Growers and spraying contractors treat fields that are too wet, steep or small for a tractor. They need a folding crop-spraying quadcopter with a 20 litre tank that two people can lift from a van and one can make ready by hand. Folding and changing the battery must need no tools.

The pilot chooses fine drops at low flow or coarse drops at full flow, during the flight. He must know how much liquid is left and see ahead. The aircraft must sense obstacles ahead and behind, and its height over the crop. It works in dust, sun, spray and fertiliser, and is hosed down every day.

The buyer makes components in series on its own lines and tooling, and wants pieces that repeat and fit without hand work. This is a mid-priced working machine: cost matters, but after safe flight. Processes and suppliers are open.

| Target or limit | Value |
|---|---|
| Yearly volume | 20,000 |
| Liquid carried | 20 litres, 20 kg |
| Total spray flow | 3 to 16 litres a minute; fine drops at 3 |
| Mass with battery, tank empty | 40 kg at most |
| Thrust | at least 1.6 times full weight |
| Width and length over turning rotors | 3.0 m at most |
| Folded, length × width × height | 1,050 × 950 × 950 mm at most |
| Supply, to suit the growers' chargers | 52.22 V |
| Power in the loaded hover | 7 kW at most |
| Hover with full tank | at least 5 minutes |
| Protection | IP55 |

## Design

## What 60 kg in the air asks for

At the limits the aircraft weighs 40 + 20 = 60 kg, or 589 N, so each rotor lifts 147 N in the hover. I size every arm for 260 N at full thrust: 4 × 260 / 589 = 1.77 times the weight. For a hard landing I take three times the weight, 883 N on each skid; their bending must be worked out before release.

## Choices that set the layout

| Choice | Taken | Alternative | Why it loses |
|---|---|---|---|
| Propeller | 1,270 mm | 1,000 mm | Ideal hover power rises from 4.1 to 5.1 kW, leaving too little of 7 kW for losses |
| Arm fold | Sideways, about nearly upright pins | Downwards | The rotor stands 645 mm from the pin, which is under 600 mm above ground |
| Frame | Two crossbeams, two side beams | One casting, 622 mm long | Needs a die as large as the frame; here one die makes both ends |
| Drops | Spinning discs | Fixed nozzles | 3 to 16 litres a minute is 5.3:1 in flow, so 28:1 in pressure |
| Pump drive | Magnets through a closed cup | Shaft seal | A running seal would stand in pesticide |

Rotors stand 1,404 mm apart across and 1,316 mm along, which leaves 46 mm between the propeller circles fore and aft.

The tank's sump hangs between the side beams, with its load centred 65 mm ahead of the rotors' middle. The battery stands 180 mm behind it: 20 kg × 65 mm nearly balances about 6.6 kg × 180 mm.

## Folding four arms beside one body

Front arms fold aft and rear arms forward, 123° each, so they must pass. The rear arms start 60 mm higher. That alone leaves 10 mm between two 50 mm tubes, while a controller reaches 66 mm below its tube's axis. The pins therefore lean 14°: front arms sink and rear arms rise. The front ones fold first.

The same crossbeam casting, turned over at the front, gives the 60 mm step.

Arms are carbon tubes, 50 × 2 mm. Full thrust gives 260 N × 568 mm = 148 N m at the root screws. With a section modulus of 3,010 mm³ across their holes, that is 49 MPa even if the sleeve carried nothing. The notch at the holes and the cast root and fork still need their sums, with fatigue. Aluminium of that size would add about 240 g an arm.

Each arm turns on an 8 mm ground pin in bronze-backed bushes. A sprung lever hooks behind a 6 mm catch pin. Its 1.5° wedge holds itself above a friction coefficient of tan 1.5° = 0.026, and the spring gives 38 N × 31 mm = 1.2 N m to keep it home. Two set screws adjust the open stop, so that the hooks bed without play.

## Torque at each driven axis

| Axis | Needed | Available |
|---|---|---|
| Rotor, hover | 1.45 kW at 70% propeller efficiency; at 8 N m that is 1,730 rpm; if the propeller turns slower, its pitch must come down | 8 N m rated, 3,080 rpm unloaded |
| Rotor, 260 N | 3.4 kW; scaled from the hover, 14.1 N m at 2,300 rpm | 16 N m, 4.6 kW electrical peak |
| Disc | 0.032 kg/s × 1,571 rad/s × (0.04 m)² = 0.08 N m | 0.08 N m, 0.2 peak |
| Pump | 8 litres a minute at 1.4 bar is 19 W, 0.016 N m before losses | 0.12 N m; coupling 0.3 |
| Camera tilt | 70 g, 10 mm off axis: 0.007 N m | 0.03 N m |
| Radar scans | Set by the bought units | 0.02 N m |

Rotor motors drive directly, with no gearbox to seal. Of the two 6002 bearings, the lower one takes the 260 N of thrust, through the circlip. A quarter of its static rating of some 2.8 kN, a usual axial limit, is 0.7 kN. Each blade pulls outwards with an estimated 6 kN at 3,080 rpm, which is 6,000 / (16 × 13) = 29 MPa under its bush. The thinner neck beside it, which the lift also bends, isn't proved: it needs a fatigue sum for warm, damp nylon before any flight.

## From the tank to the drops

The tank rests on three load cells, which weigh what is left. Thumb screws through the side beams stand in its sockets with play, so they retain it without carrying its weight.

Two pumps share one casing under the sump. At 11,000 rpm the vane tips run at 19 m/s, good for about 1.9 bar shut off. Hoses pass through the rear arms to a valve and an 80 mm disc under each rear motor, where the wash carries the drops down. Torque limits the discs to 15,000 rpm up to 1.9 litres a minute, and to 3,000 rpm at 8.

## Pieces, materials and processes

| Pieces | Material | Process and what it asks |
|---|---|---|
| Crossbeams, forks, arm roots, motor bases and bells, controller cases | A380 | Die casting; drafted walls, bores and seats cut afterwards |
| Latch levers | Heat-treated stainless steel (A380 in the model) | Investment casting; bores and hook faces cut afterwards |
| Side beams, leg sockets | 6063-T6 | Extrusion; constant section, screw ports included |
| Skids | 6061-T6 tube | Bending in T4, then ageing; one 55 mm radius throughout |
| Blades, motor mounts, saddles, tees, stalks | PA6-GF30 | Injection moulding; ribs instead of thick sections |
| Tank | HDPE | Blow moulding; rounded edges, neck bored |
| Pump casing, cups, impellers, feed collars | PP-GF30 | Injection moulding |
| Spray discs and covers | Acetal | Injection moulding, then welding |
| Nose and tail covers, radomes | ASA | Injection moulding |
| Battery case and lid | PC-ABS V0 | Injection moulding |
| Hinge pins, blade bolts | 23MnB4 | Cold heading, hardening, grinding |
| Motor shafts | Stainless 420 | Turning, hardening, grinding |
| Blade clamps; bus bars | 6061-T6; copper | Blanking |
| Seals | EPDM, FKM, silicone, foam | Moulding or die cutting |

Bought parts include the arm tubes, motor windings and magnets, bearings, cells, radars, cameras, load cells, valves and flow meter.

## Power, cables and hoses

Fourteen cells give 14 × 3.73 = 52.22 V and 15.5 Ah, or 809 Wh. The hover draws 7,000 / 52.22 = 134 A, about 33 A an arm. Copper bars in the rear crossbeam share it out. Leads to the front arms run inside the side beams, and the supply leads of every arm inside its tube. They cross each hinge with slack. Rotor commands have a bus of their own.

## Building and servicing it

The beams are bolted first, then the skids, so that the frame stands. Forks, bus bars, battery catches, load cells and nose electronics follow. Arms arrive with their roots; motors and wired controllers go on afterwards. The tank is lowered in with its pumps clamped on. Covers, propellers and battery come last.

The battery drops between two sprung catches, which the thumbs spread. Latches open and blades fold by hand.

## Check against the brief

| Target | Verdict |
|---|---|
| 20,000 a year | Processes suit it; cycle times to be tested. Not free of hand work: eight stop screws are set and four bells balanced, which asks for jigs or closer tolerances |
| 20 litres, 20 kg | Load lifted by calculation, to be tested; volume to be measured |
| 3 to 16 litres a minute | To be tested; at 16 and 3,600 rpm the discs need all of their rated 0.08 N m, before air drag. They must slow to 3,000 rpm there: 0.133 kg/s × 314 rad/s × (0.04 m)² = 0.067 N m, with coarser drops |
| 40 kg | Budget 32 kg; pieces and wiring sum to an estimated 36.5 kg, and the steel levers add about 0.6 kg. To be weighed |
| Lifted by two, made ready by one | About 37.1 / 2 = 18.6 kg each; to be tried |
| 1.6 times weight | 1.77 by calculation; thrust to be tested |
| 3.0 m | Met: 2 × (702 + 635) = 2,674 mm |
| Folded size | Estimated 920 × 821 × 864 mm; to be tested |
| 52.22 V | Met: 14 × 3.73 V |
| 7 kW | To be tested; 4.1 kW is the ideal at 60 kg. At 70% the shafts take 5.8 kW, which leaves 1.2 kW for all else |
| 5 minutes | Takes 583 of 809 Wh at 7 kW; to be tested |
| IP55, sun, fertiliser | To be tested, once the nose's boards are varnished |
| No tools to fold or change battery | Met; hand forces to be tested |
| Drops chosen in flight, sensing, pilot's view, liquid left | Equipment fitted; to be tested |
| Cost | Not costed; open until pieces, tools and labour are |

Weak spots, of which I accept only the last two for now:

- The latch hooks see an estimated 150 MPa at full thrust, close to A380's yield. This is the first test. A broken hook lets an arm fold in flight, so the levers must be cast in heat-treated stainless steel, at nearly three times their weight and at more cost.
- The pull then tries to lift the hooks with more than the spring's 1.2 N m, so the wedge's friction must hold. Vibration can defeat it: each lever needs a hand-worked block that keeps it shut, which adds a move to the unfolding.
- Four rotors at peak draw 352 A, above the 250 A fuse and the 200 A battery poles. That is for seconds only. A blown fuse stops all four rotors, so fuse, poles and the battery board with its 250 A terminals must be chosen to carry this peak, and 13 A for all else, for as long as the controllers allow it. So must the cells: 365 A from 15.5 Ah is 24C, for their maker to confirm. Larger parts take more room and money.
- The nose drains rather than seals, so IP55 stays open there. Its boards need varnish, which isn't in the model yet.
- The finest drops stop at 3.8 litres a minute in total, or sooner with air drag.
- Lifting the tank out means opening clamped hoses.

The model below still has the old levers, fuse, poles, battery board and disc speed. It can't be released until the steel levers, their blocks, the varnish, and a fuse, poles and battery board for the full peak are in it, the cells are confirmed for that peak, and the sums left open above for skids, arms and blades are done; the disc speed is a setting and can follow.

design.py (build123d, millimetres) builds the pieces and their assembly, and ends with product, the parts list, where each made piece names the folder of its shop programs. Its other words: bodies: what moves as one, the first standing still; joins: how the copies of a body hold; joints: a tree, each at 0 in the pose drawn; stops: copies that meet at the end of a range; springs: their two ends; order: each copy with the way it comes from, and how far; show: about six seconds of the product at work; bends: pressed aside as the other moves; carries: the load of its use; yearly: how many are made in a year; spec: the ratings, loads, sizes and flows of such a product; drives: what moves each axis; tools: tool points with their payload; balances: it walks, flies, swims or balances; harnesses: wires and cables with their ends, holds and runs, cut to length. Part 1 of 5:

FILE: design.py
"""Folding crop-spraying quadcopter with a 20 litre tank. The nose points to -y, port is +x."""

import functools
import math

from build123d import *


# Rotors and arms
ROTOR_X, ROTOR_Y = 702, 658
PROPELLER_D = 1270
FRAME_Z = 550  # middle of the side beams
ARM_STEP = 30  # the rear arms lie so far above it, the front arms below
ARM_ANGLE = 36  # in plan, from the cross axis
ARM_LENGTH = 630  # joint face to rotor axis
TUBE_D, TUBE_WALL = 50, 2
CORNERS = {"front port": (1, -1), "front starboard": (-1, -1), "rear port": (1, 1), "rear starboard": (-1, 1)}
SIDES = (1, -1)

# Arm hinge; on the root z runs along the arm, x to the side it folds to, y along the pin
HINGE_SKEW = 14  # stacks the folded arms
FOLD = 123
PIVOT = (38, -14)
PIN_D, BUSH_D, BUSH_FLANGE = 8, 10, 1
ROOT_LENGTH, ROOT_D, TUBE_SEAT, PEG_Z, PEG_SEAT = 90, 57, 14, 62, 32
LUG_IN, LUG_OUT = 17, 24
EAR_IN, EAR_OUT = 25.05, 32
FORK_ANGLE = 37.5  # between the arm's joint face and the fork's foot
FORK_JOINT = (-16, 46)  # middle of the joint face, on the fork
FORK_FOOT, FORK_TOE = (64, 96, 6), 4.5  # foot and ears run on by the toe, round the pin
FORK_BOLTS = (38, 82)

# Arm latch, on the root
LEVER_PIVOT, LATCH_PIN_D, LEVER_SWING = (-40, 45), 5, 10
LEVER_BACK, LEVER_WEB, LEVER_PARTING, LEVER_NOSE, LEVER_END = -52.5, -47.5, -45.5, -20.5, 120
CATCH, CATCH_D, HOOK_TIP, HOOK_WEDGE, CHEEK_START = (-40, 3), 6, -36, 1.5, 11  # the wedge locks itself, and the spring keeps it home
HOOK_IN, HOOK_END, HOOK_THROAT = 5, CHEEK_START - 1, CATCH_D / 2  # the hooks reach in to the fork's lug and up to the root's cheeks, and their throats are as round as the pin
LUG_ROOT = (-32.4, 14, 5)  # on the fork, where the lug's underside sweeps into the wall above the sensor
SPRING_Z, SPRING_PAD, SPRING_SEAT, SPRING_D, SPRING_WIRE = 76, -32, -30.5, 11, 1.3
SPRING_FREE, SENSOR_Z = 24, 5.5
STOP_SCREWS, STOP_GAP, STOP_BOSS = [(-15, s * 28.5) for s in SIDES], 0.4, 10  # the open stop is set by two screws, until the hooks bed without play

# Centre frame
BEAM_X, BEAM_W, BEAM_H, BEAM_LENGTH = 129, 22, 70, 470
PORT_Z = 26.5  # screw ports of the side beam
BOX_DEPTH, BOX_HIGH, BOX_WALL, BOX_END, BOX_RIB, BOX_TAP = 76, 90, 2.8, 5, 106, 9  # crossbeam
FORK_WALL, FORK_WINDOW = 6, (44, 38, 10, (-1, 0))  # its end walls, and the way through them into the arms
CELL_Y, CELL_PITCH, CELL_H = 72, 14, 12  # load cells under the tank; the side ones reach forward to the stiff rear corners of its sump
DUCT_ENDS, DUCT_SCREWS = (-228, 50), (-170, -30)
METER_Y, CLIP_Y, CLIP_EYE, CLIP_T = 80, 181, (11, 6.5), 1.6
BEAM_WINDOW, POWER_BORE, TRUNK_BORE = (16, 36, 6), (-6, 10.6), (10.5, 6.8)  # the grommet's bores: height, diameter
DUCT_WINDOW, DUCT_WINDOWS = (20, 7), [(s * (BEAM_X - 6), 49) for s in SIDES]  # size, corner
BOX_WINDOW, HINGE_GROMMET_T, ARM_BUNDLE_D = (36, 42, 14), 4, 13  # in the end walls
CRADLE_T = 16

# Landing gear
SKID_D, SKID_WALL, SKID_BEND = 22, 1.5, 55
LEG_X, LEG_Y, LEG_KNEE = 155, 200, 480
FOOT_X, FOOT_Z, PAD_Y = 226, 15, (-217, 338)
SKID_RUN = [(-312, FOOT_Z), (-175, FOOT_Z), (-65, 85), (195, 85), (298, FOOT_Z), (452, FOOT_Z)]
BAR_D, BAR_Z = 16, 178
TEE_SCREWS = [(-19, 0), (28, 16), (28, -16)]
KEY_D, TEE_KEY = 4.5, 28  # pegs of the tees and pods stand in holes of the tubes
POD_Z, POD_SPLAY, POD_COAX, POD_SCREWS = 288, 30, 36, [(19, 28), (19, -28)]

# Motor mount, from the tube's axis, and motor, from the mount's top
MOUNT_R, MOUNT_TOP, MOUNT_BOTTOM, MOUNT_GAP, WALL = 74, 36, -60, 0.3, 2.5
MOUNT_BOLTS = (60, 68)
CRADLE_RIB, MOUNT_PIN_X, MOUNT_PIN, MOUNT_PIN_TOP = 2.2, 54, (6, 70), 34  # cradles stand at the bolts, and as far to each side as the cross pin
TUBE_OUT, HOSE_SLOT = 62, (16, 46, 22)  # the tube runs on past the motor's axis; its slot: middle, length, width
MOUNT_SLEEVE_D, AIR_WINDOW, MOUNT_VENT = 8, (26, 15, 6), (34, 10, 4)
MOUNT_SQUEEZE = 0.3  # the screws draw the cradles so far onto the tube before they seat on the sleeves
WELL_FLOOR, STALK_SEAT, SPRAY_PLUG = -5, 3.6, (15, -27)
LEAD_Y = 41
STATOR_D, STATOR_H, STATOR_Z, SLOTS, POLES = 100, 28, 17, 36, 42
TOWER_D, TOWER_H = 40, 49
BEARING = (15, 32, 9)  # ISO 15 size 6002
BELL_D, BELL_Z, BELL_TOP = 116, 49, 63
COVER_SCREW_R = 21
HUB_SCREWS = (20, 32)
CLAMP_T, WASHER_T, BLADE_ROOT_T, BLADE_ROOT_R, BLADE_ROOT_END, BLADE_PIVOT = 4, 1, 13, 21, 25, 40
BLADE_PIN_D, BLADE_BUSH_D, BLADE_BOLT_HEAD, BLADE_BOLT_LENGTH = 10, 16, (16, 4.4), 35  # a moulded-in bush turns on the bolt's plain shank
BLADE_FOLD, BLADE_SWING, STOW_SPLAY = 86, 103, (2, 5)
# distance from the pivot, chord, thickness, pitch angle, sweep
BLADE_ROWS = [(16, 35, 6.2, 0, 0), (34, 44, 6.5, 3, 0), (60, 59, 6.5, 13, 1), (95, 81, 6, 20, 3), (140, 96, 6, 20, 4), (200, 94, 5.5, 17, 4), (280, 84, 5, 14, 3),
              (370, 71, 4.5, 11, 2), (460, 57, 3.6, 9, 2), (530, 45, 3, 8, 4), (572, 33, 2.4, 7, 8), (PROPELLER_D / 2 - BLADE_PIVOT, 16, 1.8, 7, 14)]

# Speed controller under the tube
ESC_X, ESC_Z, ESC_SIZE, SADDLE_TOP = -143, -53, (128, 76), -10
ESC_SCREWS, ESC_BOARD, ESC_BOARD_SCREWS = (114, 64), (116, 52), (72, 44)
ESC_BOARD_Z, ESC_LAMP_X, ESC_PEG = 3, -51, 30
GASKET_FREE, GASKET_T = 1.5, 1.15
ESC_WING, ESC_BOSS, ESC_BOSS_X = (70, 70), (40, 40), 2  # the board widens under its capacitors; the boss under the switches stays clear of every lead
SUPPLY_WINDOW, SUPPLY_GROMMET = (-30.5, 26, 24, 7), (23, 6)  # where the leads enter the tube: middle, length, width, corner; height, thickness

# Atomizer, from the underside of the motor mount
STALK_TOP_D, STALK_END_D, STALK_LENGTH, STALK_SCREWS = 42, 48, 150, (19, 19)
HOSE_D, HOSE_X, VALVE_Z = 10, 38, -80
SPINNER_H, COLLAR_H, COLLAR_SCREW_Y = 44, 20, 16
DISC_D, DISC_Z, DISC_RIBS, DISC_TEETH = 80, -229, 18, 48

# Tank. Each face of a faceted skin is a point on it and its outward direction; all are mirrored across x = 0
TANK_WALL, TANK_EDGE = 2.5, 14
TANK_SEAT = FRAME_Z + BEAM_H / 2 + CELL_H
SUMP_OUTLET, SUMP_SLOPE, OUTLET_D, OUTLET_BORE, OUTLET_LENGTH, PUMP_DROP = (0, -25, 327), 30, 38, 34, 16, 46
FLANGE_D, FLANGE_CONE, TANK_FLANGE, CASING_FLANGE = 50, 20, 2.4, 3  # a V-clamp in two halves draws the pump casing's flange onto the outlet's
OUTLET_SCREWS, OUTLET_EAR = [(s * 33, -1.2) for s in SIDES], 5  # across its slit
CELL_BUTTON = (16, 9, 49.5)  # on which the tank stands: width, length, place
LOCK_Y, LOCK_D, LOCK_LENGTH, LOCK_PLAY = -65, 6, 35, 0.8  # a thumb screw through each side beam stands in a socket of the sump: it stops the tank every way, and its play leaves the weight to the cells
LOCK_SAG = 1.8  # further play over the screw, into which the full tank settles
THREAD_DEPTH, THREAD_PLAY, THREAD_FLANK, THREAD_Z, CAP_LUG = 2.4, 0.4, 10, -9, 46  # the filler's buttress thread
TANK_HEAD = [((0, 0, TANK_SEAT), (0, 0, -1)), ((150, 0, 620), (1, 0, 0.06)), ((146, 0, 705), (1, 0, 1.1)), ((0, 0, 740), (0, 0, 1)),
             ((0, -222, 620), (0.03, -1, 0.08)), ((150, -170, 620), (1, -1, 0.1)), ((0, -214, 715), (0.03, -1, 1.6)),
             ((0, 124, 620), (0.03, 1, 0.03)), ((0, 122, 698), (0.03, 1, 1)), ((150, 98, 620), (1, 1, 0.05))]
TANK_SUMP = [((0, 0, 650), (0, 0, 1)), ((113, 0, 590), (1, 0, 0)), ((0, -192, 590), (0.03, -1, 0)), ((0, 40, 590), (0.03, 1, 0)),
             ((0, -190, 400), (0.03, -1, -0.75)), (SUMP_OUTLET, (0.03, 1, -1 / math.tan(math.radians(SUMP_SLOPE)))), ((112, 0, 345), (1, 0, -0.8)),
             ((0, 0, 300), (0, 0, -1)), ((114, -160, 590), (1, -1, 0))]
FILLER, FILLER_TILT, FILLER_D, FILLER_PITCH, CAP_D = (68, 22, 765), 14, 100, 6, 124
NECK_BORE, NECK_BORE_DEPTH = FILLER_D - 4.2, 24  # bored for the strainer

# Pumps, from the middle of their twin casing
VOLUTE_D, VOLUTE_X, PUMP_FACE = 38, 24, 42
PUMP_FLANGE, PUMP_SCREWS = 52, (40, 40)
BARB_AT, BARB_TOP = (31, 9), 44
LANTERN_H, PUMP_MOTOR_SCREW = 38, 12.5
PUMP_MOTOR_D, PUMP_MOTOR_H = 62, 30  # flat, so that both pumps lift out with the tank between the side beams

# Battery, from the middle of its underside
BATTERY_AT, BATTERY_SIZE = (0, 180, 464), (216, 96, 208)  # the foam at its ends lets the stack swell by 7 per cent
CELLS, CELL_SIZE, TAB_Y, TAB_H = 14, (13.6, 86, 176), 22, 6
SNOUT_W, SNOUT_Y, SNOUT_Z = 96, 100, 188
LID_H, LID_SCREWS, HANDLE_SPAN = 30, (226, 68), 120
BEAD_W, BEAD_DEPTH = 0.9, 0.6  # grooves for the sealant in the pack's two seams
BMS_SIZE, BMS_NOTCH, BMS_LIFT = (174, 84), (68, 8), 6  # the board stands so far over the case's rim, on its carrier
BMS_SCREWS, SWITCH_X, SWITCH_PITCH, SWITCH_PAIRS, SWITCH_H, LUG_POST_H = (108, 72), 8.5, 13, 6, 2.3, 8
SINK_SIZE, SINK_RIB, SINK_SCREWS = (84, 88), (6, 76), (66, 70)
RAIL_Y, CATCH_LUG_W = 172, 15

# Battery socket, on the rear crossbeam (y up, z aft)
BLADE_X, BUS_T, BLADE_TOP = 16, 4, 120
PLUS_BAR, MINUS_BAR = (50, 24), (20, 14)  # height, and distance from the crossbeam's face
PLUS_STUDS, MINUS_STUDS = (-26, 26, -58, 58, -5), (-41, 41, -58, 58, 7)  # four arms, then the avionics
PLUS_FIX, MINUS_FIX = 42, 25
CARRIER_SCREWS = [(x, y) for x in (-78, 78) for y in (-2, 66)]
HUB_AT, HUB_SIZE, HUB_FIX = (0, -9, 52), (164, 40), 77
HUB_COVER_SCREWS, HUB_COVER_T, HUB_DOME, HUB_DOME_H = [(s * BOX_RIB, y) for s in SIDES for y in (-31.5, 86.5)], 2, (216, 104, 10, (0, 25)), 27  # closes the rear crossbeam
ENTRY_D, FLOOR_ENTRY, DECK_ENTRY = 8, (132, 54), (98, 60)  # grommets for the rear radars' and the satellite antennas' cables

# Nose
HOOD_TIP, HOOD_SLOPE, HOOD_SKIRT, HOOD_LIP = (0, -440, 572), 12, 26, 546
HOOD = [(HOOD_TIP, (0, -math.tan(math.radians(HOOD_SLOPE)), 1)), ((0, -442, 546), (0, -1, 0.2)), ((72, -442, 546), (0.85, -1, 0.3)),
        ((153, -372, 560), (1, -0.5, 0.35)), ((194, -290, 578), (1, 0, 0.12)), ((156, -290, 604), (0.5, -0.21, 1)),
        ((194, -205, 596), (1, 0.8, 0.4)), ((0, -165, 604), (0, 1, 0.5)), ((0, 0, 500), (0, 0, -1))]
FACE_LEAN = 0.22
NOSE = [((0, 0, 640), (0, 0, 1)), ((0, -441, 546), (0, -1, -FACE_LEAN)), ((71, -441, 546), (0.85, -1, -0.22)), ((150, -340, 560), (1, -0.04, -0.05)),
        ((0, -422, 462), (0, -1, -1.3)), ((144, -340, 460), (1, 0, -1)), ((0, 0, 440), (0, 0, -1)), ((0, -246, 456), (0, 1, -0.5))]
CHIN_Z, CHIN_RIM, FACE_BACK, FACE_LOW, SEAM = 440, 457, -374, 474, 0.3
CHIN_STEP = [(-318, CHIN_RIM), (-320, 500), (-338, 512), (-341, 640)]  # the rear edge of its cheeks clears the latches
HOOD_SCREWS = [(s * BOX_RIB, y) for s in SIDES for y in (-22, -60)]  # on the front crossbeam
HOOD_RIDGE, HOOD_RIDGE_H = [(100, 64), (122, 64), (148, 188), (120, 188)], 4
TRAY_Z, TRAY_WINDOW_Y, TRAY_BOLTS = 470, -390, [(x, 492) for x in (-84, -40, 40, 84)]
MAIN_AT, MAIN_SIZE = (0, -314, 482), (192, 124)
MAIN_SCREWS = [(x, y) for x in (-90, 0, 90) for y in (-56, 56)]
MODULE_X, MODULE_SIZE, MODULE_SCREWS, MODULE_LIFT = (0, 63, -63), (60, 78), [(x, y) for x in (-25, 25) for y in (-34, 4)], 7  # spacers hold the stacking plugs' mated height
LINK_AT, LINK_UNIT, LINK_SCREWS = (-36, 521), (48, 30, 10), [(-18, 0), (18, 0)]  # the radio link unit sheds its heat into the front crossbeam
BOARD_T = 1.6
CHIN_SCREWS = [(x, y) for x in (-72, 72) for y in (-326, -384)]
FACE_BOLTS, FACE_POST_Y = [(-48, 490), (48, 490)], -408
LAMP_AT, LAMP_D, LAMP_EAR = (108, -378, 514), 32, 23
FACE_RIBS, FACE_RIB = [(56, 68), (83, 83), (133, 131)], (4, 2, 541, 484)  # beside the middle panel and the lamps: x above and below; width, height, top, bottom
EYES_AT, CHIN_EYES_Y, EYE_BASE, EYE_SCREWS = (0, -424, 524), -378, 84, 40
CAMERA_AT, CAMERA_CHEEK, CAMERA_SCREWS = (0, -325, 412), 40, [(-18, 0), (18, 0)]
WHIP_AT = (107, -275)
RADAR_AT, RADAR_D, RADAR_H, RADAR_SCREWS = (0, -325, 618), 110, 146, (88, 88)
ARRAY_SCREW = 18

# Tail
TAIL_TOP, TAIL_WING = 656, 638
TAIL = [((0, 0, TAIL_TOP), (0, 0, 1)), ((170, 270, 640), (1, 0, 0.5)), ((0, 346, 640), (0, 1, 0.05)), ((168, 292, 640), (1, 1.05, 0.04)),
        ((0, 325, TAIL_TOP), (0, 1, 1)), ((0, 200, 640), (0, -1, 0)), ((0, 0, 480), (0, 0, -1))]
TAIL_LOW, TAIL_SCREWS, RTK_AT = 520, [(-78, 50), (78, 50)], (108, 272)
REAR_RADAR_X, REAR_RADAR_D, REAR_RADOME, RADAR_DROP, HANGER_T, HANGER_SCREW, GROUND_RADAR_X = 72, 86, 142, 70, 14, 14, -112

# Supply, and where the sockets stand on the boards
VOLTS, ARM_AMPS, ARM_PEAK, PHASE_AMPS = 52.22, 33, 88, 40
ESC_SUPPLY, ESC_SIGNAL_X, ESC_PHASES, TERMINAL_H = (-25.5, 5.5), -37, (47, 13.4), 6
TERMINAL_PINS = [(4.435 * i, 4.435 * j) for i in (-1, 0, 1) for j in (-1, 0, 1)]  # REDCUBE, 10 mm square
PHASE_TERMINALS = [(ESC_PHASES[0], k * ESC_PHASES[1]) for k in (-1, 0, 1)]
HUB_SOCKETS = {"J1": (-1, 12), "J2": (-15, -4), "J3": (-38, 13), "J4": (32, 13), "J5": (-54, 13), "J6": (54, 13), "J7": (-68, 13), "J8": (68, 13), "J9": (-2, -15), "J10": (12, -13),
               "J11": (18, 14)}
MAIN_SOCKETS = {"J1": (14, 51), "J2": (56, -54), "J3": (-56, -54), "J4": (76, -54), "J5": (-76, -54), "J6": (36, -54), "J7": (-36, -54), "J8": (-18, -50), "J9": (32, 51)}
AVIONICS_SOCKETS = {"J1": (-2, 30), "J2": (-16, 30), "J3": (14, 30)}
SPRAY_SOCKETS = {"J1": (16, 31), "J2": (-18, 31), "J3": (21, 15), "J4": (-21, 15), "J5": (-7, 15), "J6": (6, 17), "J7": (0, 30)}
RADIO_SOCKETS = {"J1": (-6, 35), "J2": (6, 35), "J3": (-19, 27)}
BMS_SOCKETS = {"J1": (40, 22), "J2": (-30, 20), "J3": (-80, -14), "J4": (-66, -34), "J5": (-80, 14), "J6": (-30, -12)}
LUG_POSTS, POST_PINS, POST_PIN_D = [BMS_SOCKETS["J1"], BMS_SOCKETS["J2"]], [(2.54 * (i - 2.5), 2.54 * (j - 2.5)) for i in range(6) for j in range(6)], 1.5


# ---------------------------------------------------------------- places

def sin(angle):
    return math.sin(math.radians(angle))


def cos(angle):
    return math.cos(math.radians(angle))


def tan(angle):
    return math.tan(math.radians(angle))


def grid(across, along):
    return [(i * across / 2, j * along / 2) for i in SIDES for j in SIDES]


def ring(radius, count, start=0):
    return [(radius * cos(start + 360 * k / count), radius * sin(start + 360 * k / count)) for k in range(count)]


def frame(origin, x, z):
    return Plane(origin, x_dir=x, z_dir=z).location


def spot(place, *point):
    return (place * Pos(*point)).position


def way(place, *direction):
    return spot(place, *direction) - place.position


def root_place(sx, sy):
    along = Vector(sx * cos(ARM_ANGLE), sy * sin(ARM_ANGLE), 0)
    fold = Vector(sx * sin(ARM_ANGLE), -sy * cos(ARM_ANGLE), sy * tan(HINGE_SKEW))
    return frame(Vector(sx * ROTOR_X, sy * ROTOR_Y, FRAME_Z + sy * ARM_STEP) - along * ARM_LENGTH, fold, along)


def skid_points(side):
    lean = (FOOT_X - LEG_X) / (LEG_KNEE - FOOT_Z)
    run = [(-LEG_Y, LEG_KNEE), *SKID_RUN, (LEG_Y, LEG_KNEE)]
    ends = [Vector(side * LEG_X, y, FRAME_Z + BEAM_H / 2) for y in (-LEG_Y, LEG_Y)]
    return [ends[0], *(Vector(side * (FOOT_X - lean * (z - FOOT_Z)), y, z) for y, z in run), ends[1]]


def on_leg(side, rear, z):
    """The point of a leg at that height, and the leg's upward direction."""
    points = skid_points(side)
    top, foot = (points[-2], points[-3]) if rear else points[1:3]
    return foot + (top - foot) * ((z - foot.Z) / (top.Z - foot.Z)), (top - foot).normalized()


def tee_place(side):
    point, up = on_leg(side, True, BAR_Z)
    return frame(point, (-side, 0, 0), Vector(-side, 0, 0).cross(up))


def pod_place(side):
    point, up = on_leg(side, False, POD_Z)
    across = Vector(side * sin(POD_SPLAY), -cos(POD_SPLAY), 0).cross(up)
    return frame(point, up.cross(across), across)


FLIP = Rot(180, 0, 0)
TO_X, TO_MINUS_X, TO_Y, TO_MINUS_Y = Rot(0, 90, 0), Rot(0, -90, 0), Rot(-90, 0, 0), Rot(90, 0, 0)  # where a piece's z points
ALONG_Y = Plane.XZ  # sketches in (x, z); heights run toward -y

ROOTS = [root_place(*corner) for corner in CORNERS.values()]
ROOT_ON_FORK = Pos(FORK_JOINT[0], 0, FORK_JOINT[1]) * Rot(0, -FORK_ANGLE, 0)
SPRING_PLACE = Pos(SPRING_SEAT, 0, SPRING_Z) * TO_MINUS_X
FORKS = [root * ROOT_ON_FORK.inverse() for root in ROOTS]
MOUNTS = [frame(spot(root, 0, 0, ARM_LENGTH), way(root, 0, 0, 1), (0, 0, 1)) for root in ROOTS]
MOTORS = [mount * Pos(0, 0, MOUNT_TOP) for mount in MOUNTS]
BLADE_HEADINGS = (20, 103, 28, 130)  # of each propeller, from +x
SPINS = (-1, 1, 1, -1)  # 1 is anticlockwise from above
HUBS = [Pos(spot(motor, 0, 0, BELL_TOP)) * Rot(0, 0, heading) for motor, heading in zip(MOTORS, BLADE_HEADINGS)]
BELLS = [hub * Pos(0, 0, -BELL_TOP) for hub in HUBS]
HUB_GAP = BLADE_ROOT_T + 2 * WASHER_T
BLADES = [hub * Rot(0, 0, turn) * Pos(BLADE_PIVOT, 0, CLAMP_T + HUB_GAP / 2) for hub in HUBS for turn in (0, 180)]
ESCS = [mount * Pos(ESC_X, 0, ESC_Z) for mount in MOUNTS]
STALKS = [mount * Pos(0, 0, MOUNT_BOTTOM) for mount in MOUNTS[2:]]
COLLAR_Z = -STALK_LENGTH - SPINNER_H

FRONT_BOX, REAR_BOX = (frame((0, s * BEAM_LENGTH / 2, FRAME_Z), (-1, 0, 0), (0, s, 0)) for s in (-1, 1))
BOX_DRAFT = math.degrees(math.asin(-way(FORKS[2], 0, 0, 1).Y))  # the forks' seats set the crossbeam's outer draft
BOX_INNER_DRAFT = 1.15
BOX_FORKS = [REAR_BOX.inverse() * fork for fork in FORKS[2:]]
FRONT_DECK = Pos(0, -BEAM_LENGTH / 2, FRAME_Z + BEAM_H / 2) * Rot(-BOX_DRAFT, 0, 0)  # the crossbeams' upper faces
REAR_DECK = Pos(0, BEAM_LENGTH / 2, FRAME_Z + BOX_HIGH) * Rot(BOX_DRAFT, 0, 0)
REAR_FLOOR = Pos(0, BEAM_LENGTH / 2, FRAME_Z - BEAM_H / 2) * Rot(-BOX_DRAFT, 180, 0)
CABLE_ENTRIES = [face * Pos(s * x, y) for face, (x, y), sides in ((REAR_FLOOR, FLOOR_ENTRY, SIDES[::-1]), (REAR_DECK, DECK_ENTRY, SIDES)) for s in sides]
SENSOR_X = -0.3 - FORK_FOOT[0] / 2
FRONT_CELL_Y, CELL_SHIM = -18, 0.35
LOAD_CELLS = [*(Pos(s * BEAM_X, CELL_Y, FRAME_Z + BEAM_H / 2) * Rot(0, 0, 180) for s in SIDES), FRONT_DECK * Pos(0, FRONT_CELL_Y, CELL_SHIM)]
SOCKETS = [Pos(s * LEG_X, y, FRAME_Z) * Rot(0, 0, 90 - 90 * s) for s in SIDES for y in (-LEG_Y, LEG_Y)]
CRADLES = [frame((s * (BEAM_X + BEAM_W / 2), 0, FRAME_Z), (s, 0, 0), (0, -s, 0)) for s in SIDES]
RAILS = [frame((s * (BEAM_X - BEAM_W / 2), RAIL_Y, FRAME_Z), (0, -s, 0), (-s, 0, 0)) for s in SIDES]
PADS = [Pos(s * FOOT_X, y, FOOT_Z) for s in SIDES for y in PAD_Y]
TEES = [tee_place(s) for s in SIDES]
PODS = [pod_place(s) for s in SIDES]
BAR_Y, BAR_HALF = TEES[0].position.Y, TEES[0].position.X - 14
BAR_KEYS = [Pos(0, -BAR_Y, -BAR_Z) * tee * Pos(TEE_KEY, 0) for tee in TEES]
REAR_RADAR = frame((REAR_RADAR_X, BAR_Y, BAR_Z - RADAR_DROP), (0, 1, 0), (1, 0, 0))
HANGERS = [REAR_RADAR * Pos(0, 0, -REAR_RADOME) * Rot(0, 180, 0), REAR_RADAR * Pos(0, 0, GROUND_RADAR_X - REAR_RADAR_X)]
EYES = [place * Pos(0, RADAR_DROP, HANGER_T / 2) for place in (REAR_RADAR, *HANGERS)]  # on the crossbar

NECK = Pos(FILLER) * Rot(0, FILLER_TILT, 0)
OUTLET = Pos(SUMP_OUTLET) * Rot(180 + SUMP_SLOPE, 0, 0)
CASING = OUTLET * Pos(0, 0, PUMP_DROP) * Rot(90, 0, 0)
PUMPS = [CASING * turn * Pos(0, 0, PUMP_FACE) for turn in (TO_X, TO_MINUS_X)]
METER = Pos(0, METER_Y, FRAME_Z - BEAM_H / 2 - WALL)

BATTERY = Pos(BATTERY_AT)
BATTERY_TOP = BATTERY * Pos(0, 0, BATTERY_SIZE[2])
LID = BATTERY_TOP * Pos(0, 0, WALL)
CELL_X = [(k - (CELLS - 1) / 2) * CELL_SIZE[0] for k in range(CELLS)]
LINK_SPOTS = [(x + CELL_SIZE[0] / 2, -(-1) ** k * TAB_Y) for k, x in enumerate(CELL_X[:-1])]
TAB_Z = WALL + CELL_SIZE[2] + TAB_H
BLADE_SPOTS = [(-BLADE_X, PLUS_BAR[1] + BUS_T / 2), (BLADE_X, MINUS_BAR[1] + BUS_T / 2)]  # in plan, from the rear crossbeam's face
RECEPTACLE_Y, RECEPTACLE_SCREW = (BLADE_SPOTS[0][1] + BLADE_SPOTS[1][1]) / 2, 35
RECEPTACLE = Pos(0, BEAM_LENGTH / 2 + RECEPTACLE_Y, BATTERY_AT[2] + SNOUT_Z + WALL)
SOCKET_SCREWS = [(-52, RECEPTACLE_Y), (52, RECEPTACLE_Y)]
SIGNAL_SPOT, SIGNAL_BLOCK = (2, 30), (11, 5)  # the pack's data contacts

MAIN = Pos(MAIN_AT)
MODULES = [MAIN * Pos(x, 0, BOARD_T) for x in MODULE_X]  # avionics, spray, radio
HOOD_RIM = Plane(Vector(HOOD_TIP) - (0, 0, HOOD_SKIRT), x_dir=(1, 0, 0), z_dir=HOOD[0][1])
LAMPS = [Pos(s * LAMP_AT[0], *LAMP_AT[1:]) * TO_MINUS_Y for s in SIDES]
TANK_LOCKS = [Pos(s * (BEAM_X + BEAM_W / 2), LOCK_Y, FRAME_Z + PORT_Z) * Rot(0, 90 * s, 0) for s in SIDES]
STEREOS = [Pos(EYES_AT) * TO_MINUS_Y, Pos(0, CHIN_EYES_Y, CHIN_Z + 11) * FLIP]
RADAR = Pos(RADAR_AT)
LINK = Pos(LINK_AT[0], -BEAM_LENGTH / 2 - BOX_WALL, LINK_AT[1]) * TO_MINUS_Y


# ---------------------------------------------------------------- sketches and features

def outline(*corners):
    """A polygon; a third number rounds that corner."""
    face = Face(Wire.make_polygon([corner[:2] for corner in corners]))
    for x, y, radius in (corner for corner in corners if len(corner) == 3):
        face = face.fillet_2d(radius, [face.vertices().sort_by_distance((x, y, 0))[0]])
    return face if face.normal_at().Z > 0 else -face


def rounded(width, height, radius=0, at=(0, 0)):
    with BuildSketch() as sketch:
        with Locations(at):
            RectangleRounded(width, height, radius) if radius else Rectangle(width, height)
    return sketch.face()


def workplanes(on):
    return [place.location if isinstance(place, Plane) else place for place in (on if isinstance(on, list) else [on])]


def around(count, start=0):
    return [Rot(0, 0, start + 360 * k / count) for k in range(count)]


def pad(face, start, end, draft=0, on=Plane.XY, mode=Mode.ADD):
    """Extrudes a sketch from one height to another; with draft it narrows on the way."""
    prism = Solid.extrude(face, (0, 0, end - start))
    if draft:
        walls = [wall for wall in prism.faces() if abs(wall.normal_at().Z) < 0.5]
        prism = prism.draft(walls, Plane.XY, math.copysign(1, end - start) * draft)
    add([place * Pos(0, 0, start) * prism for place in workplanes(on)], mode=mode)


def pocket(face, start, end, draft=0, on=Plane.XY):
    pad(face, start, end, draft, on, Mode.SUBTRACT)


def posts(points, d, start, end, draft=0, on=Plane.XY, mode=Mode.ADD):
    """Round bosses, d across at their start."""
    high = abs(end - start)
    boss = Solid.make_cone(d / 2, d / 2 - high * tan(draft), high) if draft else Solid.make_cylinder(d / 2, high)
    add([place * Pos(x, y, start) * Rot(0 if end > start else 180, 0, 0) * boss for place in workplanes(on) for x, y in points], mode=mode)


def holes(points, d, start, end, draft=0, on=Plane.XY):
    posts(points, d, start, end, draft, on, Mode.SUBTRACT)


def turned(*profile, at=Location(), mode=Mode.ADD):
    """Revolves corners (radius, height) about z."""
    revolve(at * (Plane.XZ * outline(*profile)), Axis(at.position, way(at, 0, 0, 1)), mode=mode)


def faceted(faces, edge, inset=0):
    """A symmetric body of flat faces with rounded edges; inset gives the room inside a wall."""
    core = Solid.make_box(1200, 1200, 1200, Plane((-600, -600, 0)))
    for (x, y, z), (u, v, w) in faces:
        for s in SIDES if u else (1,):
            core = core.split(Plane((s * x, y, z), z_dir=(s * u, v, w)).offset(-edge), Keep.BOTTOM)
    return core.offset_3d([], edge - inset, kind=Kind.ARC)


CENTRE = [(0, 0)]


# ---------------------------------------------------------------- tank

def filler_thread(root, crest, span, on=Location()):
    """One turn of a right-hand buttress thread, in four lengths of that angle. Neck and cap share the flat flank, from above and from below."""
    s = math.copysign(1, crest - root)
    sunk, flank = root - 0.4 * s, lambda r: THREAD_Z + (r - FILLER_D / 2) * tan(THREAD_FLANK)
    section = Plane.XZ * outline((sunk, flank(sunk)), (crest, flank(crest)), (crest - 0.06 * s, flank(crest) + 1.4 * s), (sunk, flank(sunk) + 3.7 * s))
    length, lead_in = Solid.sweep(section, Wire([Edge.make_helix(FILLER_PITCH, FILLER_PITCH * span / 360, root, (0, 0, THREAD_Z))]), is_frenet=True), 45 - span / 2
    add([on * Pos(0, 0, (90 * k + lead_in) * FILLER_PITCH / 360) * turn * length for k, turn in enumerate(around(4, lead_in))])


def flange_back(edge, r):
    """The thickness at that radius of a flange for the V-clamp."""
    return edge + (FLANGE_D / 2 - r) * tan(FLANGE_CONE)


def tank_body(inset=0, neck=0):
    r, rim, face = OUTLET_D / 2, FLANGE_D / 2, OUTLET_LENGTH
    flange = [(r, face - flange_back(TANK_FLANGE, r), 0.6), (rim, face - TANK_FLANGE, 0.8), (rim, face, 0.8)]
    well, floor = (LOCK_D + LOCK_SAG) / 2 + LOCK_PLAY + inset, -LOCK_LENGTH - LOCK_PLAY - inset
    with BuildPart() as body:
        add(faceted(TANK_HEAD, TANK_EDGE, inset))
        add(faceted(TANK_SUMP, TANK_EDGE, inset))
        fillet(body.edges(Select.NEW), 3 + inset)
        posts(CENTRE, FILLER_D - 2 * inset, -70, neck, on=NECK)
        fillet(body.edges(Select.NEW), 3 if inset else 1)
        turned((0, -10), (r - inset, -10), *([(r - inset, face - inset)] if inset else flange), (0, face - inset), at=OUTLET)
        fillet(body.edges(Select.NEW), 2 + inset)
        for lock in TANK_LOCKS:
            turned((0, floor), (well, floor, 2 + 1.2 * inset), (well + 0.2, -BEAM_W), (0, -BEAM_W), at=Pos(0, 0, LOCK_SAG / 2) * lock, mode=Mode.SUBTRACT)
            fillet(body.edges(Select.NEW), 5 - inset)
        if not inset:
            filler_thread(FILLER_D / 2, FILLER_D / 2 + THREAD_DEPTH, 80, NECK)
    return body.part


def make_tank():
    with BuildPart() as tank:
        add(tank_body())
        add(tank_body(TANK_WALL, 1), mode=Mode.SUBTRACT)
        holes(CENTRE, OUTLET_BORE, -4, OUTLET_LENGTH, on=OUTLET)
        holes(CENTRE, NECK_BORE, -NECK_BORE_DEPTH, 1, on=NECK)
    return tank.part


CAP_ROOT, CAP_CREST = FILLER_D / 2 + THREAD_DEPTH + THREAD_PLAY, FILLER_D / 2 + THREAD_PLAY


def cap_windows():
    """The steel that comes through the cap's top and forms the flank of each lug; the windows lie outside the neck's rim"""
    blades = []
    for k, turn in enumerate(around(4, 45 - CAP_LUG / 2 - 1)):
        low = THREAD_Z - 0.7 + (90 * k + 45) * FILLER_PITCH / 360
        section = Plane.XZ * outline((CAP_CREST - 0.1, low), (CAP_ROOT + 0.2, low), (CAP_ROOT + 0.4, 8), (CAP_CREST - 0.3, 8))
        blades.append(turn * Solid.revolve(section, CAP_LUG + 2, Axis.Z))
    return blades


def make_tank_cap():
    r = CAP_ROOT
    with BuildPart() as cap:
        turned((2, 4), (r, 4), (r + 0.16, -13), (r + 3.6, -13), (r + 3.1, 7, 2), (2, 7))
        pad(rounded(CAP_D / 2 - r - 1, 3.4, 1.2, ((CAP_D / 2 + r + 1) / 2, 0)), -13, 4, 1, around(16))  # grip ribs
        add(cap_windows(), mode=Mode.SUBTRACT)
        filler_thread(r + 0.1, CAP_CREST, CAP_LUG)
        holes(ring(6, 4), 2.5, 4, 7)  # air for the vent
    return cap.part


STRAINER_R, STRAINER_RIM = 46.8, 1.7


def make_cap_gasket():
    with BuildPart() as gasket:
        turned((46.5, 0), (CAP_ROOT, 0), (CAP_ROOT, GASKET_FREE), (46.5, GASKET_FREE))
    return gasket.part


def make_strainer_gasket():
    """Seals under the strainer's rim, as the cap's gasket does above it."""
    with BuildPart() as gasket:
        turned((STRAINER_R, 0), (FILLER_D / 2 + 0.1, 0), (FILLER_D / 2 + 0.1, GASKET_FREE), (STRAINER_R, GASKET_FREE))
    return gasket.part


def make_strainer():
    with BuildPart() as basket:
        turned((0, -50), (40, -50, 4), (STRAINER_R, 0), (FILLER_D / 2 - 0.2, 0), (FILLER_D / 2 - 0.2, STRAINER_RIM), (45.2, STRAINER_RIM), (38.4, -48.2, 2.2), (0, -48.2))
        with BuildSketch(Plane.XY.offset(-51)):
            for y in range(-30, 31, 4):
                with Locations((0, y)):
                    Rectangle(2 * math.sqrt(34 ** 2 - y ** 2), 1.4)
            Rectangle(3, 80, mode=Mode.SUBTRACT)
        extrude(amount=4, mode=Mode.SUBTRACT)
    return basket.part


# ---------------------------------------------------------------- covers

def screw_wells(points, deck, skin):
    """Sunk seats for M4 screws, from a cover's skin down to the deck it stands on."""
    with BuildPart() as wells:
        posts(points, 14, 0, 50, -2, deck)
        add(skin, mode=Mode.INTERSECT)
    add(wells.part)
    holes(points, 9.6, WALL, 50, -2, deck)
    holes(points, 4.5, 0, WALL, on=deck)


TANK_NOTCH = [(-156, -150), (-156, -173, 10), (-103, -227, 10), (103, -227, 10), (156, -173, 10), (156, -150)]


def hood_ridges(inset=0):
    """A raised crease along each shoulder of the top cover."""
    with BuildPart() as ridges:
        for s in SIDES:
            pad(outline(*((s * x, y) for x, y in HOOD_RIDGE)), -1 - 1.3 * inset, HOOD_RIDGE_H - inset, 50, HOOD_TOP)
    return ridges.part


def make_top_cover():
    with BuildPart() as hood:
        add([faceted(HOOD, 6), hood_ridges()])
        posts(grid(*RADAR_SCREWS), 7.5, -WALL, -40, -1, RADAR)
        add([faceted(HOOD, 6, WALL), hood_ridges(WALL)], mode=Mode.SUBTRACT)
        split(bisect_by=HOOD_RIM)
        split(bisect_by=Plane.XY.offset(HOOD_LIP))
        pocket(outline(*TANK_NOTCH), 640, 580, 2)
        screw_wells(HOOD_SCREWS, FRONT_DECK, faceted(HOOD, 6, 1))
        holes(grid(*RADAR_SCREWS), 2.8, -WALL, -45, -0.6, RADAR)
        holes([(0, -22)], 22, 0, -45, 2, RADAR)  # radar cable
    return hood.part


def nose_shell():
    with BuildPart() as shell:
        add(faceted(NOSE, 8))
        add(faceted(NOSE, 8, WALL), mode=Mode.SUBTRACT)
        split(bisect_by=HOOD_RIM.offset(-SEAM), keep=Keep.BOTTOM)
    return shell.part


def make_bottom_cover():
    with BuildPart() as chin:
        add(nose_shell())
        pocket(outline((-460, FACE_LOW), (FACE_BACK, FACE_LOW), (FACE_BACK + 3, 600), (-460, 600)), -200, 200, on=Plane.YZ)
        pocket(outline((-100, CHIN_RIM), *CHIN_STEP, (-100, 640)), -200, 200, on=Plane.YZ)
        posts(CHIN_SCREWS, 15, CHIN_Z + 1, TRAY_Z, 2)
        holes(CHIN_SCREWS, 10.4, CHIN_Z, TRAY_Z - WALL, 2)
        holes(CHIN_SCREWS, 4, TRAY_Z - WALL, TRAY_Z)
        bosses = [(s * EYE_SCREWS / 2, 0) for s in SIDES]
        posts(bosses, 6, 0, 9, -1, STEREOS[1])
        holes(bosses, 2.3, 0, 9, on=STEREOS[1])
        holes([(s * EYE_BASE / 2, CHIN_EYES_Y) for s in SIDES], 17, CHIN_Z, CHIN_Z + WALL)
        holes([(s * WHIP_AT[0], WHIP_AT[1]) for s in SIDES], 6.4, CHIN_Z, CHIN_Z + WALL)
        holes([(x, CAMERA_AT[1]) for x, _ in CAMERA_SCREWS], 3.4, CHIN_Z, CHIN_Z + WALL)
        holes([(CAMERA_CHEEK - 8, CAMERA_AT[1] - 27)], 12, CHIN_Z, CHIN_Z + WALL)  # camera cable
    return chin.part


def make_front_cover():
    lamp_bosses, eye_bosses = [(0, s * LAMP_EAR) for s in SIDES], [(s * EYE_SCREWS / 2, 0) for s in SIDES]
    with BuildPart() as inner:
        for lamp in LAMPS:
            posts(lamp_bosses, 6, 0, 50, -0.7, lamp)
            posts(CENTRE, LAMP_D + 5, 0, 60, -1.5, lamp)
        posts(eye_bosses, 6, 0, 30, -1, STEREOS[0])
        posts(FACE_BOLTS, 14, -FACE_POST_Y, 450, -2, ALONG_Y)
        add(faceted(NOSE, 8, 1), mode=Mode.INTERSECT)
    wide, high, top, bottom = FACE_RIB
    with BuildPart() as ribs:
        for s in SIDES:
            for upper, lower in FACE_RIBS:
                corners = [(upper - wide / 2, top), (upper + wide / 2, top), (lower + wide / 2, bottom), (lower - wide / 2, bottom)]
                pad(outline(*((s * x, z, 1.5) for x, z in corners)), 445, 365, -1, ALONG_Y)
        add(faceted(NOSE, 8, -high), mode=Mode.INTERSECT)
        add(faceted(NOSE, 8, 0.5), mode=Mode.SUBTRACT)
    with BuildPart() as face:
        add([nose_shell(), ribs.part])
        pad(outline((-460, FACE_LOW + 2), (FACE_BACK - SEAM, FACE_LOW + SEAM), (FACE_BACK + 3 - SEAM, 600), (-460, 600)), -200, 200, on=Plane.YZ, mode=Mode.INTERSECT)
        add(inner.part)
        for lamp in LAMPS:
            holes(CENTRE, LAMP_D + 0.6, 0, 70, -1.5, lamp)
            holes(lamp_bosses, 2.4, 0, 14, 0.55, lamp)
        holes(eye_bosses, 2.3, 0, 9.5, on=STEREOS[0])
        holes([(s * EYE_BASE / 2, 0) for s in SIDES], 16.6, 0, 30, -2, STEREOS[0])
        holes(FACE_BOLTS, 9.6, WALL - FACE_POST_Y, 450, -2, ALONG_Y)
        holes(FACE_BOLTS, 4.5, -FACE_POST_Y, WALL - FACE_POST_Y, on=ALONG_Y)
    return face.part


def make_rear_cover():
    with BuildPart() as tail:
        add(faceted(TAIL, 6))
        add(faceted(TAIL, 6, WALL), mode=Mode.SUBTRACT)
        pad(outline((-134, TAIL_LOW), (134, TAIL_LOW), (138, TAIL_WING), (200, TAIL_WING), (200, 700), (-200, 700), (-200, TAIL_WING), (-138, TAIL_WING)),
            -BEAM_LENGTH / 2 - 1, -400, on=ALONG_Y, mode=Mode.INTERSECT)
        pocket(rounded(126, 108, 8, (0, BEAM_LENGTH / 2)), 645, 660)  # battery socket
        screw_wells(TAIL_SCREWS, REAR_DECK, faceted(TAIL, 6, 1))
        holes([(s * RTK_AT[0], RTK_AT[1]) for s in SIDES], 6.4, TAIL_TOP - WALL, TAIL_TOP)
    return tail.part


# ---------------------------------------------------------------- radars

PLINTH = [((0, 0, RADAR_AT[2]), (0, 0, 1)), ((64, 0, 618), (1, 0, 0.45)), ((0, -389, 618), (0, -1, 0.7)), ((0, -263, 618), (0, 1, 0.3)),
          ((64, -372, 618), (1, -1, 0.8)), ((0, 0, 540), (0, 0, -1))]
HOOD_TOP = Plane(HOOD_TIP, x_dir=(1, 0, 0), z_dir=HOOD[0][1])
ARRAY_SCREWS = [(s * ARRAY_SCREW, 0) for s in SIDES]


def make_radar_plinth():
    with BuildPart() as plinth:
        add(faceted(PLINTH, 5))
        add(faceted(PLINTH, 5, WALL), mode=Mode.SUBTRACT)
        split(bisect_by=HOOD_TOP)
        holes(grid(*RADAR_SCREWS), 4, 0, -WALL, on=RADAR)
        holes(ARRAY_SCREWS, 4.5, 0, -WALL, on=RADAR)
        holes([(0, -22)], 16, 0, -WALL, on=RADAR)
    return plinth.part


def make_front_radome():
    r = RADAR_D / 2
    with BuildPart() as radome:
        turned((0, 0), (r + 1, 0), (r - 1.7, RADAR_H, 9), (0, RADAR_H))
        pad(rounded(24, 14, 6, (r + 2, 0)), 0, WALL, on=around(4, 45))
        turned((0, 0), (r - 1, 0), (r - 3.7, RADAR_H - 2, 7), (0, RADAR_H - 2), mode=Mode.SUBTRACT)
        holes(grid(*RADAR_SCREWS), 4, 0, WALL)
    return radome.part


HANGER_SCREWS = [(s * HANGER_SCREW, 0) for s in SIDES]


def make_rear_radome():
    r = REAR_RADAR_D / 2
    with BuildPart() as radome:
        turned((r - 2, 0), (r, 0), (r - 2.6, -REAR_RADOME, 8), (0, -REAR_RADOME), (0, 2 - REAR_RADOME), (r - 4.6, 2 - REAR_RADOME, 6))
        posts(HANGER_SCREWS, 7, 1 - REAR_RADOME, 13 - REAR_RADOME, 1)
        holes(HANGER_SCREWS, 2.8, -REAR_RADOME, 11 - REAR_RADOME)
    return radome.part


def hanger_eye(foot, moulded):
    """A ribbed strap from that height up to an eye round the crossbar."""
    pad(outline((-13, foot), (13, foot), (9, RADAR_DROP), (-9, RADAR_DROP)), 0, 3)
    pad(rounded(3, RADAR_DROP - foot + 1, 1, (0, (RADAR_DROP + foot) / 2)), 2, HANGER_T - 2, 1)
    pad(rounded(BAR_D + 7, BAR_D + 7, 8, (0, RADAR_DROP)), 0, HANGER_T, 0.5)
    holes([(0, RADAR_DROP)], BAR_D + 0.05, 0, HANGER_T, -0.5)
    if not moulded:
        holes([(RADAR_DROP, HANGER_T / 2)], 4.5, -20, 20, on=Plane.YZ)


def make_rear_radar_base(moulded=False):
    r = REAR_RADAR_D / 2
    with BuildPart() as base:
        hanger_eye(r - 1, moulded)
        turned((0, -3), (r + 1.9, -3), (r + 2, 0), (r + 1.5, 22, 5), (30, 22), (27, 48, 6), (0, 48))
        turned((0, -3), (r + 0.1, -3), (r + 0.1, 0), (r - 1.4, 0), (r - 1.8, 22 - WALL, 2), (27.7, 22 - WALL), (24.7, 48 - WALL, 3), (0, 48 - WALL), mode=Mode.SUBTRACT)
        holes(ARRAY_SCREWS, 4.5, 48 - WALL, 48)
        holes([(0, 12)], 11, 48 - WALL, 48)
    return base.part


def make_radar_hanger(moulded=False):
    with BuildPart() as hanger:
        hanger_eye(8, moulded)
        pad(rounded(2 * HANGER_SCREW + 14, 22, 7), 0, 3)
        holes(HANGER_SCREWS, 4.2, 0, 3)
    return hanger.part


# ---------------------------------------------------------------- landing gear

def skid(side):
    points = skid_points(side)
    with BuildPart() as tube:
        with BuildLine() as path:
            last = points[0]
            for before, corner, after in zip(points, points[1:], points[2:]):
                come, go = (corner - before).normalized(), (after - corner).normalized()
                reach = SKID_BEND * tan(come.get_angle(go) / 2)
                Line(last, corner - come * reach)
                last = corner + go * reach
                TangentArc(corner - come * reach, last, tangent=come)
            Line(last, points[-1])
        with BuildSketch(Plane(points[0])):
            Circle(SKID_D / 2)
            Circle(SKID_D / 2 - SKID_WALL, mode=Mode.SUBTRACT)
        sweep(path=path.wire())
        holes([(y, FRAME_Z + z) for y, z in grid(2 * LEG_Y, 2 * PORT_Z)], 5.5, -300, 300, on=Plane.YZ)
        holes([(y, FOOT_Z) for y in PAD_Y], 4.5, -300, 300, on=Plane.YZ)
        holes(CENTRE, KEY_D, -15, 15, on=[tee_place(side), pod_place(side)])
    return tube.part


def make_port_skid():
    return skid(1)


def make_starboard_skid():
    return skid(-1)


SOCKET_BACK, SOCKET_FRONT = BEAM_X + BEAM_W / 2 - LEG_X, 14


def leg_socket_section():
    with BuildSketch() as section:
        half = [(SOCKET_BACK, 21, 1), (SOCKET_BACK + 3, 21, 1), (SOCKET_BACK + 3, 12, 1.5), (-5, 13.6, 4), (5.6, 13.6, 4), (SOCKET_FRONT, 5.6, 2)]
        add(outline(*half, *((x, -y, r) for x, y, r in reversed(half))))
        Circle(SKID_D / 2 + 0.15, mode=Mode.SUBTRACT)
    return section.face()


def make_leg_socket():
    with BuildPart() as socket:
        pad(leg_socket_section(), -BEAM_H / 2, BEAM_H / 2)
        holes([(0, s * PORT_Z) for s in SIDES], 5.5, -20, 20, on=Plane.YZ)
    return socket.part


def make_crossbar():
    with BuildPart() as bar:
        posts(CENTRE, BAR_D, -BAR_HALF, BAR_HALF, on=Plane.YZ)
        holes(CENTRE, BAR_D - 2 * SKID_WALL, -BAR_HALF, BAR_HALF, on=Plane.YZ)
        holes([(eye.position.X, 0) for eye in EYES], 4.5, -10, 10, on=ALONG_Y)
        holes(CENTRE, KEY_D, -10, 10, on=BAR_KEYS)
    return bar.part


def tee_leg(hand):
    return Rot(0, 0, hand * math.degrees(math.asin(on_leg(1, True, BAR_Z)[1].X))) * TO_Y


def tee_half(hand):
    leg = tee_leg(hand)
    with BuildPart() as half:
        turned((0, -26.4), (SKID_D / 2 + 3, -26), (SKID_D / 2 + 3, 26), (0, 26.4), at=leg)
        turned((0, 0), (BAR_D / 2 + 3, 0), (BAR_D / 2 + 3, 42), (0, 42.4), at=TO_X)
        pad(outline((-25, -9, 4), (-10, -22), (35, -22, 6), (35, 22, 6), (-10, 22), (-25, 9, 4)), MOUNT_GAP, MOUNT_GAP + 3)
        split(bisect_by=Plane.XY.offset(MOUNT_GAP))
        holes(CENTRE, SKID_D, -40, 40, on=leg)
        holes(CENTRE, BAR_D, 0, 50, on=TO_X)
        holes(TEE_SCREWS, 4.5, 0, 4)
        for x, d in ((0, SKID_D), (TEE_KEY, BAR_D)):
            posts([(x, 0)], KEY_D - 0.1, d / 2 + 0.5, d / 2 - 2, 1)
    return half.part


def make_tee_half_a():
    return tee_half(1)


def make_tee_half_b():
    return tee_half(-1)

PAD_HALF = SKID_D / 2 + 3.5


def make_foot_pad(moulded=False):
    with BuildPart() as foot:
        pad(outline((-18, -FOOT_Z, 2), (18, -FOOT_Z, 2), (19, -5), (7, 9, 5), (-7, 9, 5), (-19, -5)), -PAD_HALF, PAD_HALF, on=Plane.YZ)
        pad(outline((-PAD_HALF, 10), (-PAD_HALF, -7, 4), (-8, -FOOT_Z, 4), (8, -FOOT_Z, 4), (PAD_HALF, -7, 4), (PAD_HALF, 10)), -20, 20, on=ALONG_Y, mode=Mode.INTERSECT)
        holes(CENTRE, SKID_D, -20, 20, on=ALONG_Y)
        pocket(rounded(SKID_D, 40), 0, 10, -1)
        if not moulded:
            holes(CENTRE, 4.5, -20, 20, on=Plane.YZ)
    return foot.part


def make_antenna_pod_half():
    with BuildPart() as half:
        pad(rounded(64, 80, 6, (17, 0)), MOUNT_GAP, 15, 3)
        fillet(half.edges().group_by(Axis.Z)[-1], 3)
        pocket(rounded(60, 76, 4, (17, 0)), MOUNT_GAP, 13, 3)
        posts(POD_SCREWS, 12, MOUNT_GAP, 14, -1)
        holes(POD_SCREWS[:1], 8.6, MOUNT_GAP + 3, 15, -1)
        pocket(outline(*ring(3.6 / cos(30), 6)), MOUNT_GAP + 3, 15, -1, Pos(POD_SCREWS[1]))  # holds the nut of the other half's screw
        holes(POD_SCREWS, 4.5, 0, 4)
        holes(CENTRE, SKID_D, -50, 50, on=ALONG_Y)
        holes([(POD_COAX, 0)], 6, -50, 50, on=ALONG_Y)  # coax above, drain below
        posts(CENTRE, KEY_D, 13.5, SKID_D / 2 - 2, 1)
    return half.part


# ---------------------------------------------------------------- motor mount and propeller

def mount_body(upper, inset=0):
    floor = MOUNT_BOTTOM + inset * STALK_SEAT / WALL
    with BuildPart() as body:
        if upper:
            turned((0, MOUNT_GAP), (MOUNT_R - inset, MOUNT_GAP), (MOUNT_R - 1 - inset, 15 - inset / 4, 20 - inset), (61 - 0.6 * inset, MOUNT_TOP - inset, 5 - inset), (0, MOUNT_TOP - inset))
        else:
            turned((0, -MOUNT_GAP), (MOUNT_R - inset, -MOUNT_GAP), (MOUNT_R - 2 - inset, inset / 4 - 24, 40 - inset), (54 - 0.6 * inset, floor, 9 - inset), (0, floor))
    return body.part


def mount_half(upper):
    """A bowl with ribs that cradle the tube on both sides of the motor. Metal sleeves take the screws' preload, and a steel pin through the tube the roll."""
    s, deck = (1, MOUNT_TOP) if upper else (-1, MOUNT_BOTTOM)
    with BuildPart() as ribs:
        for x in (MOUNT_BOLTS[0] / 2, MOUNT_PIN_X):
            pad(rounded(CRADLE_RIB, 150, at=(x, 0)), s * MOUNT_GAP, deck, -0.5, around(2))
        posts(grid(*MOUNT_BOLTS), 12.6 if upper else 15.5, s * MOUNT_GAP, deck, -0.6)
        posts([(MOUNT_PIN_X, 0)], 10.2, s * 20, deck, -0.6)
        add(mount_body(upper, 1), mode=Mode.INTERSECT)
    with BuildPart() as half:
        add(mount_body(upper))
        add(mount_body(upper, WALL), mode=Mode.SUBTRACT)
        add(ribs.part)
        holes(CENTRE, TUBE_D, -90, TUBE_OUT, on=Plane.YZ)
    return half.part


def make_upper_mount():
    with BuildPart() as mount:
        add(mount_half(True))
        holes([(MOUNT_PIN_X, 0)], MOUNT_PIN[0], MOUNT_PIN_TOP + 0.2, 20, -0.5)
        holes(grid(*MOUNT_BOLTS), MOUNT_SLEEVE_D + 0.05, MOUNT_TOP, 0, -0.55)
        holes(CENTRE, 52, MOUNT_TOP - 7, MOUNT_TOP, -1)
        pocket(rounded(*AIR_WINDOW, (0, LEAD_Y)), MOUNT_TOP - WALL, MOUNT_TOP, on=around(4))  # under those of the motor base
    return mount.part


LEAD_NOTCH = [(-19, -12), (-17, -50, 5), (17, -50, 5), (19, -12)]
RIB_NOTCH = [(-15, -12), (-14, -52, 5), (14, -52, 5), (15, -12)]
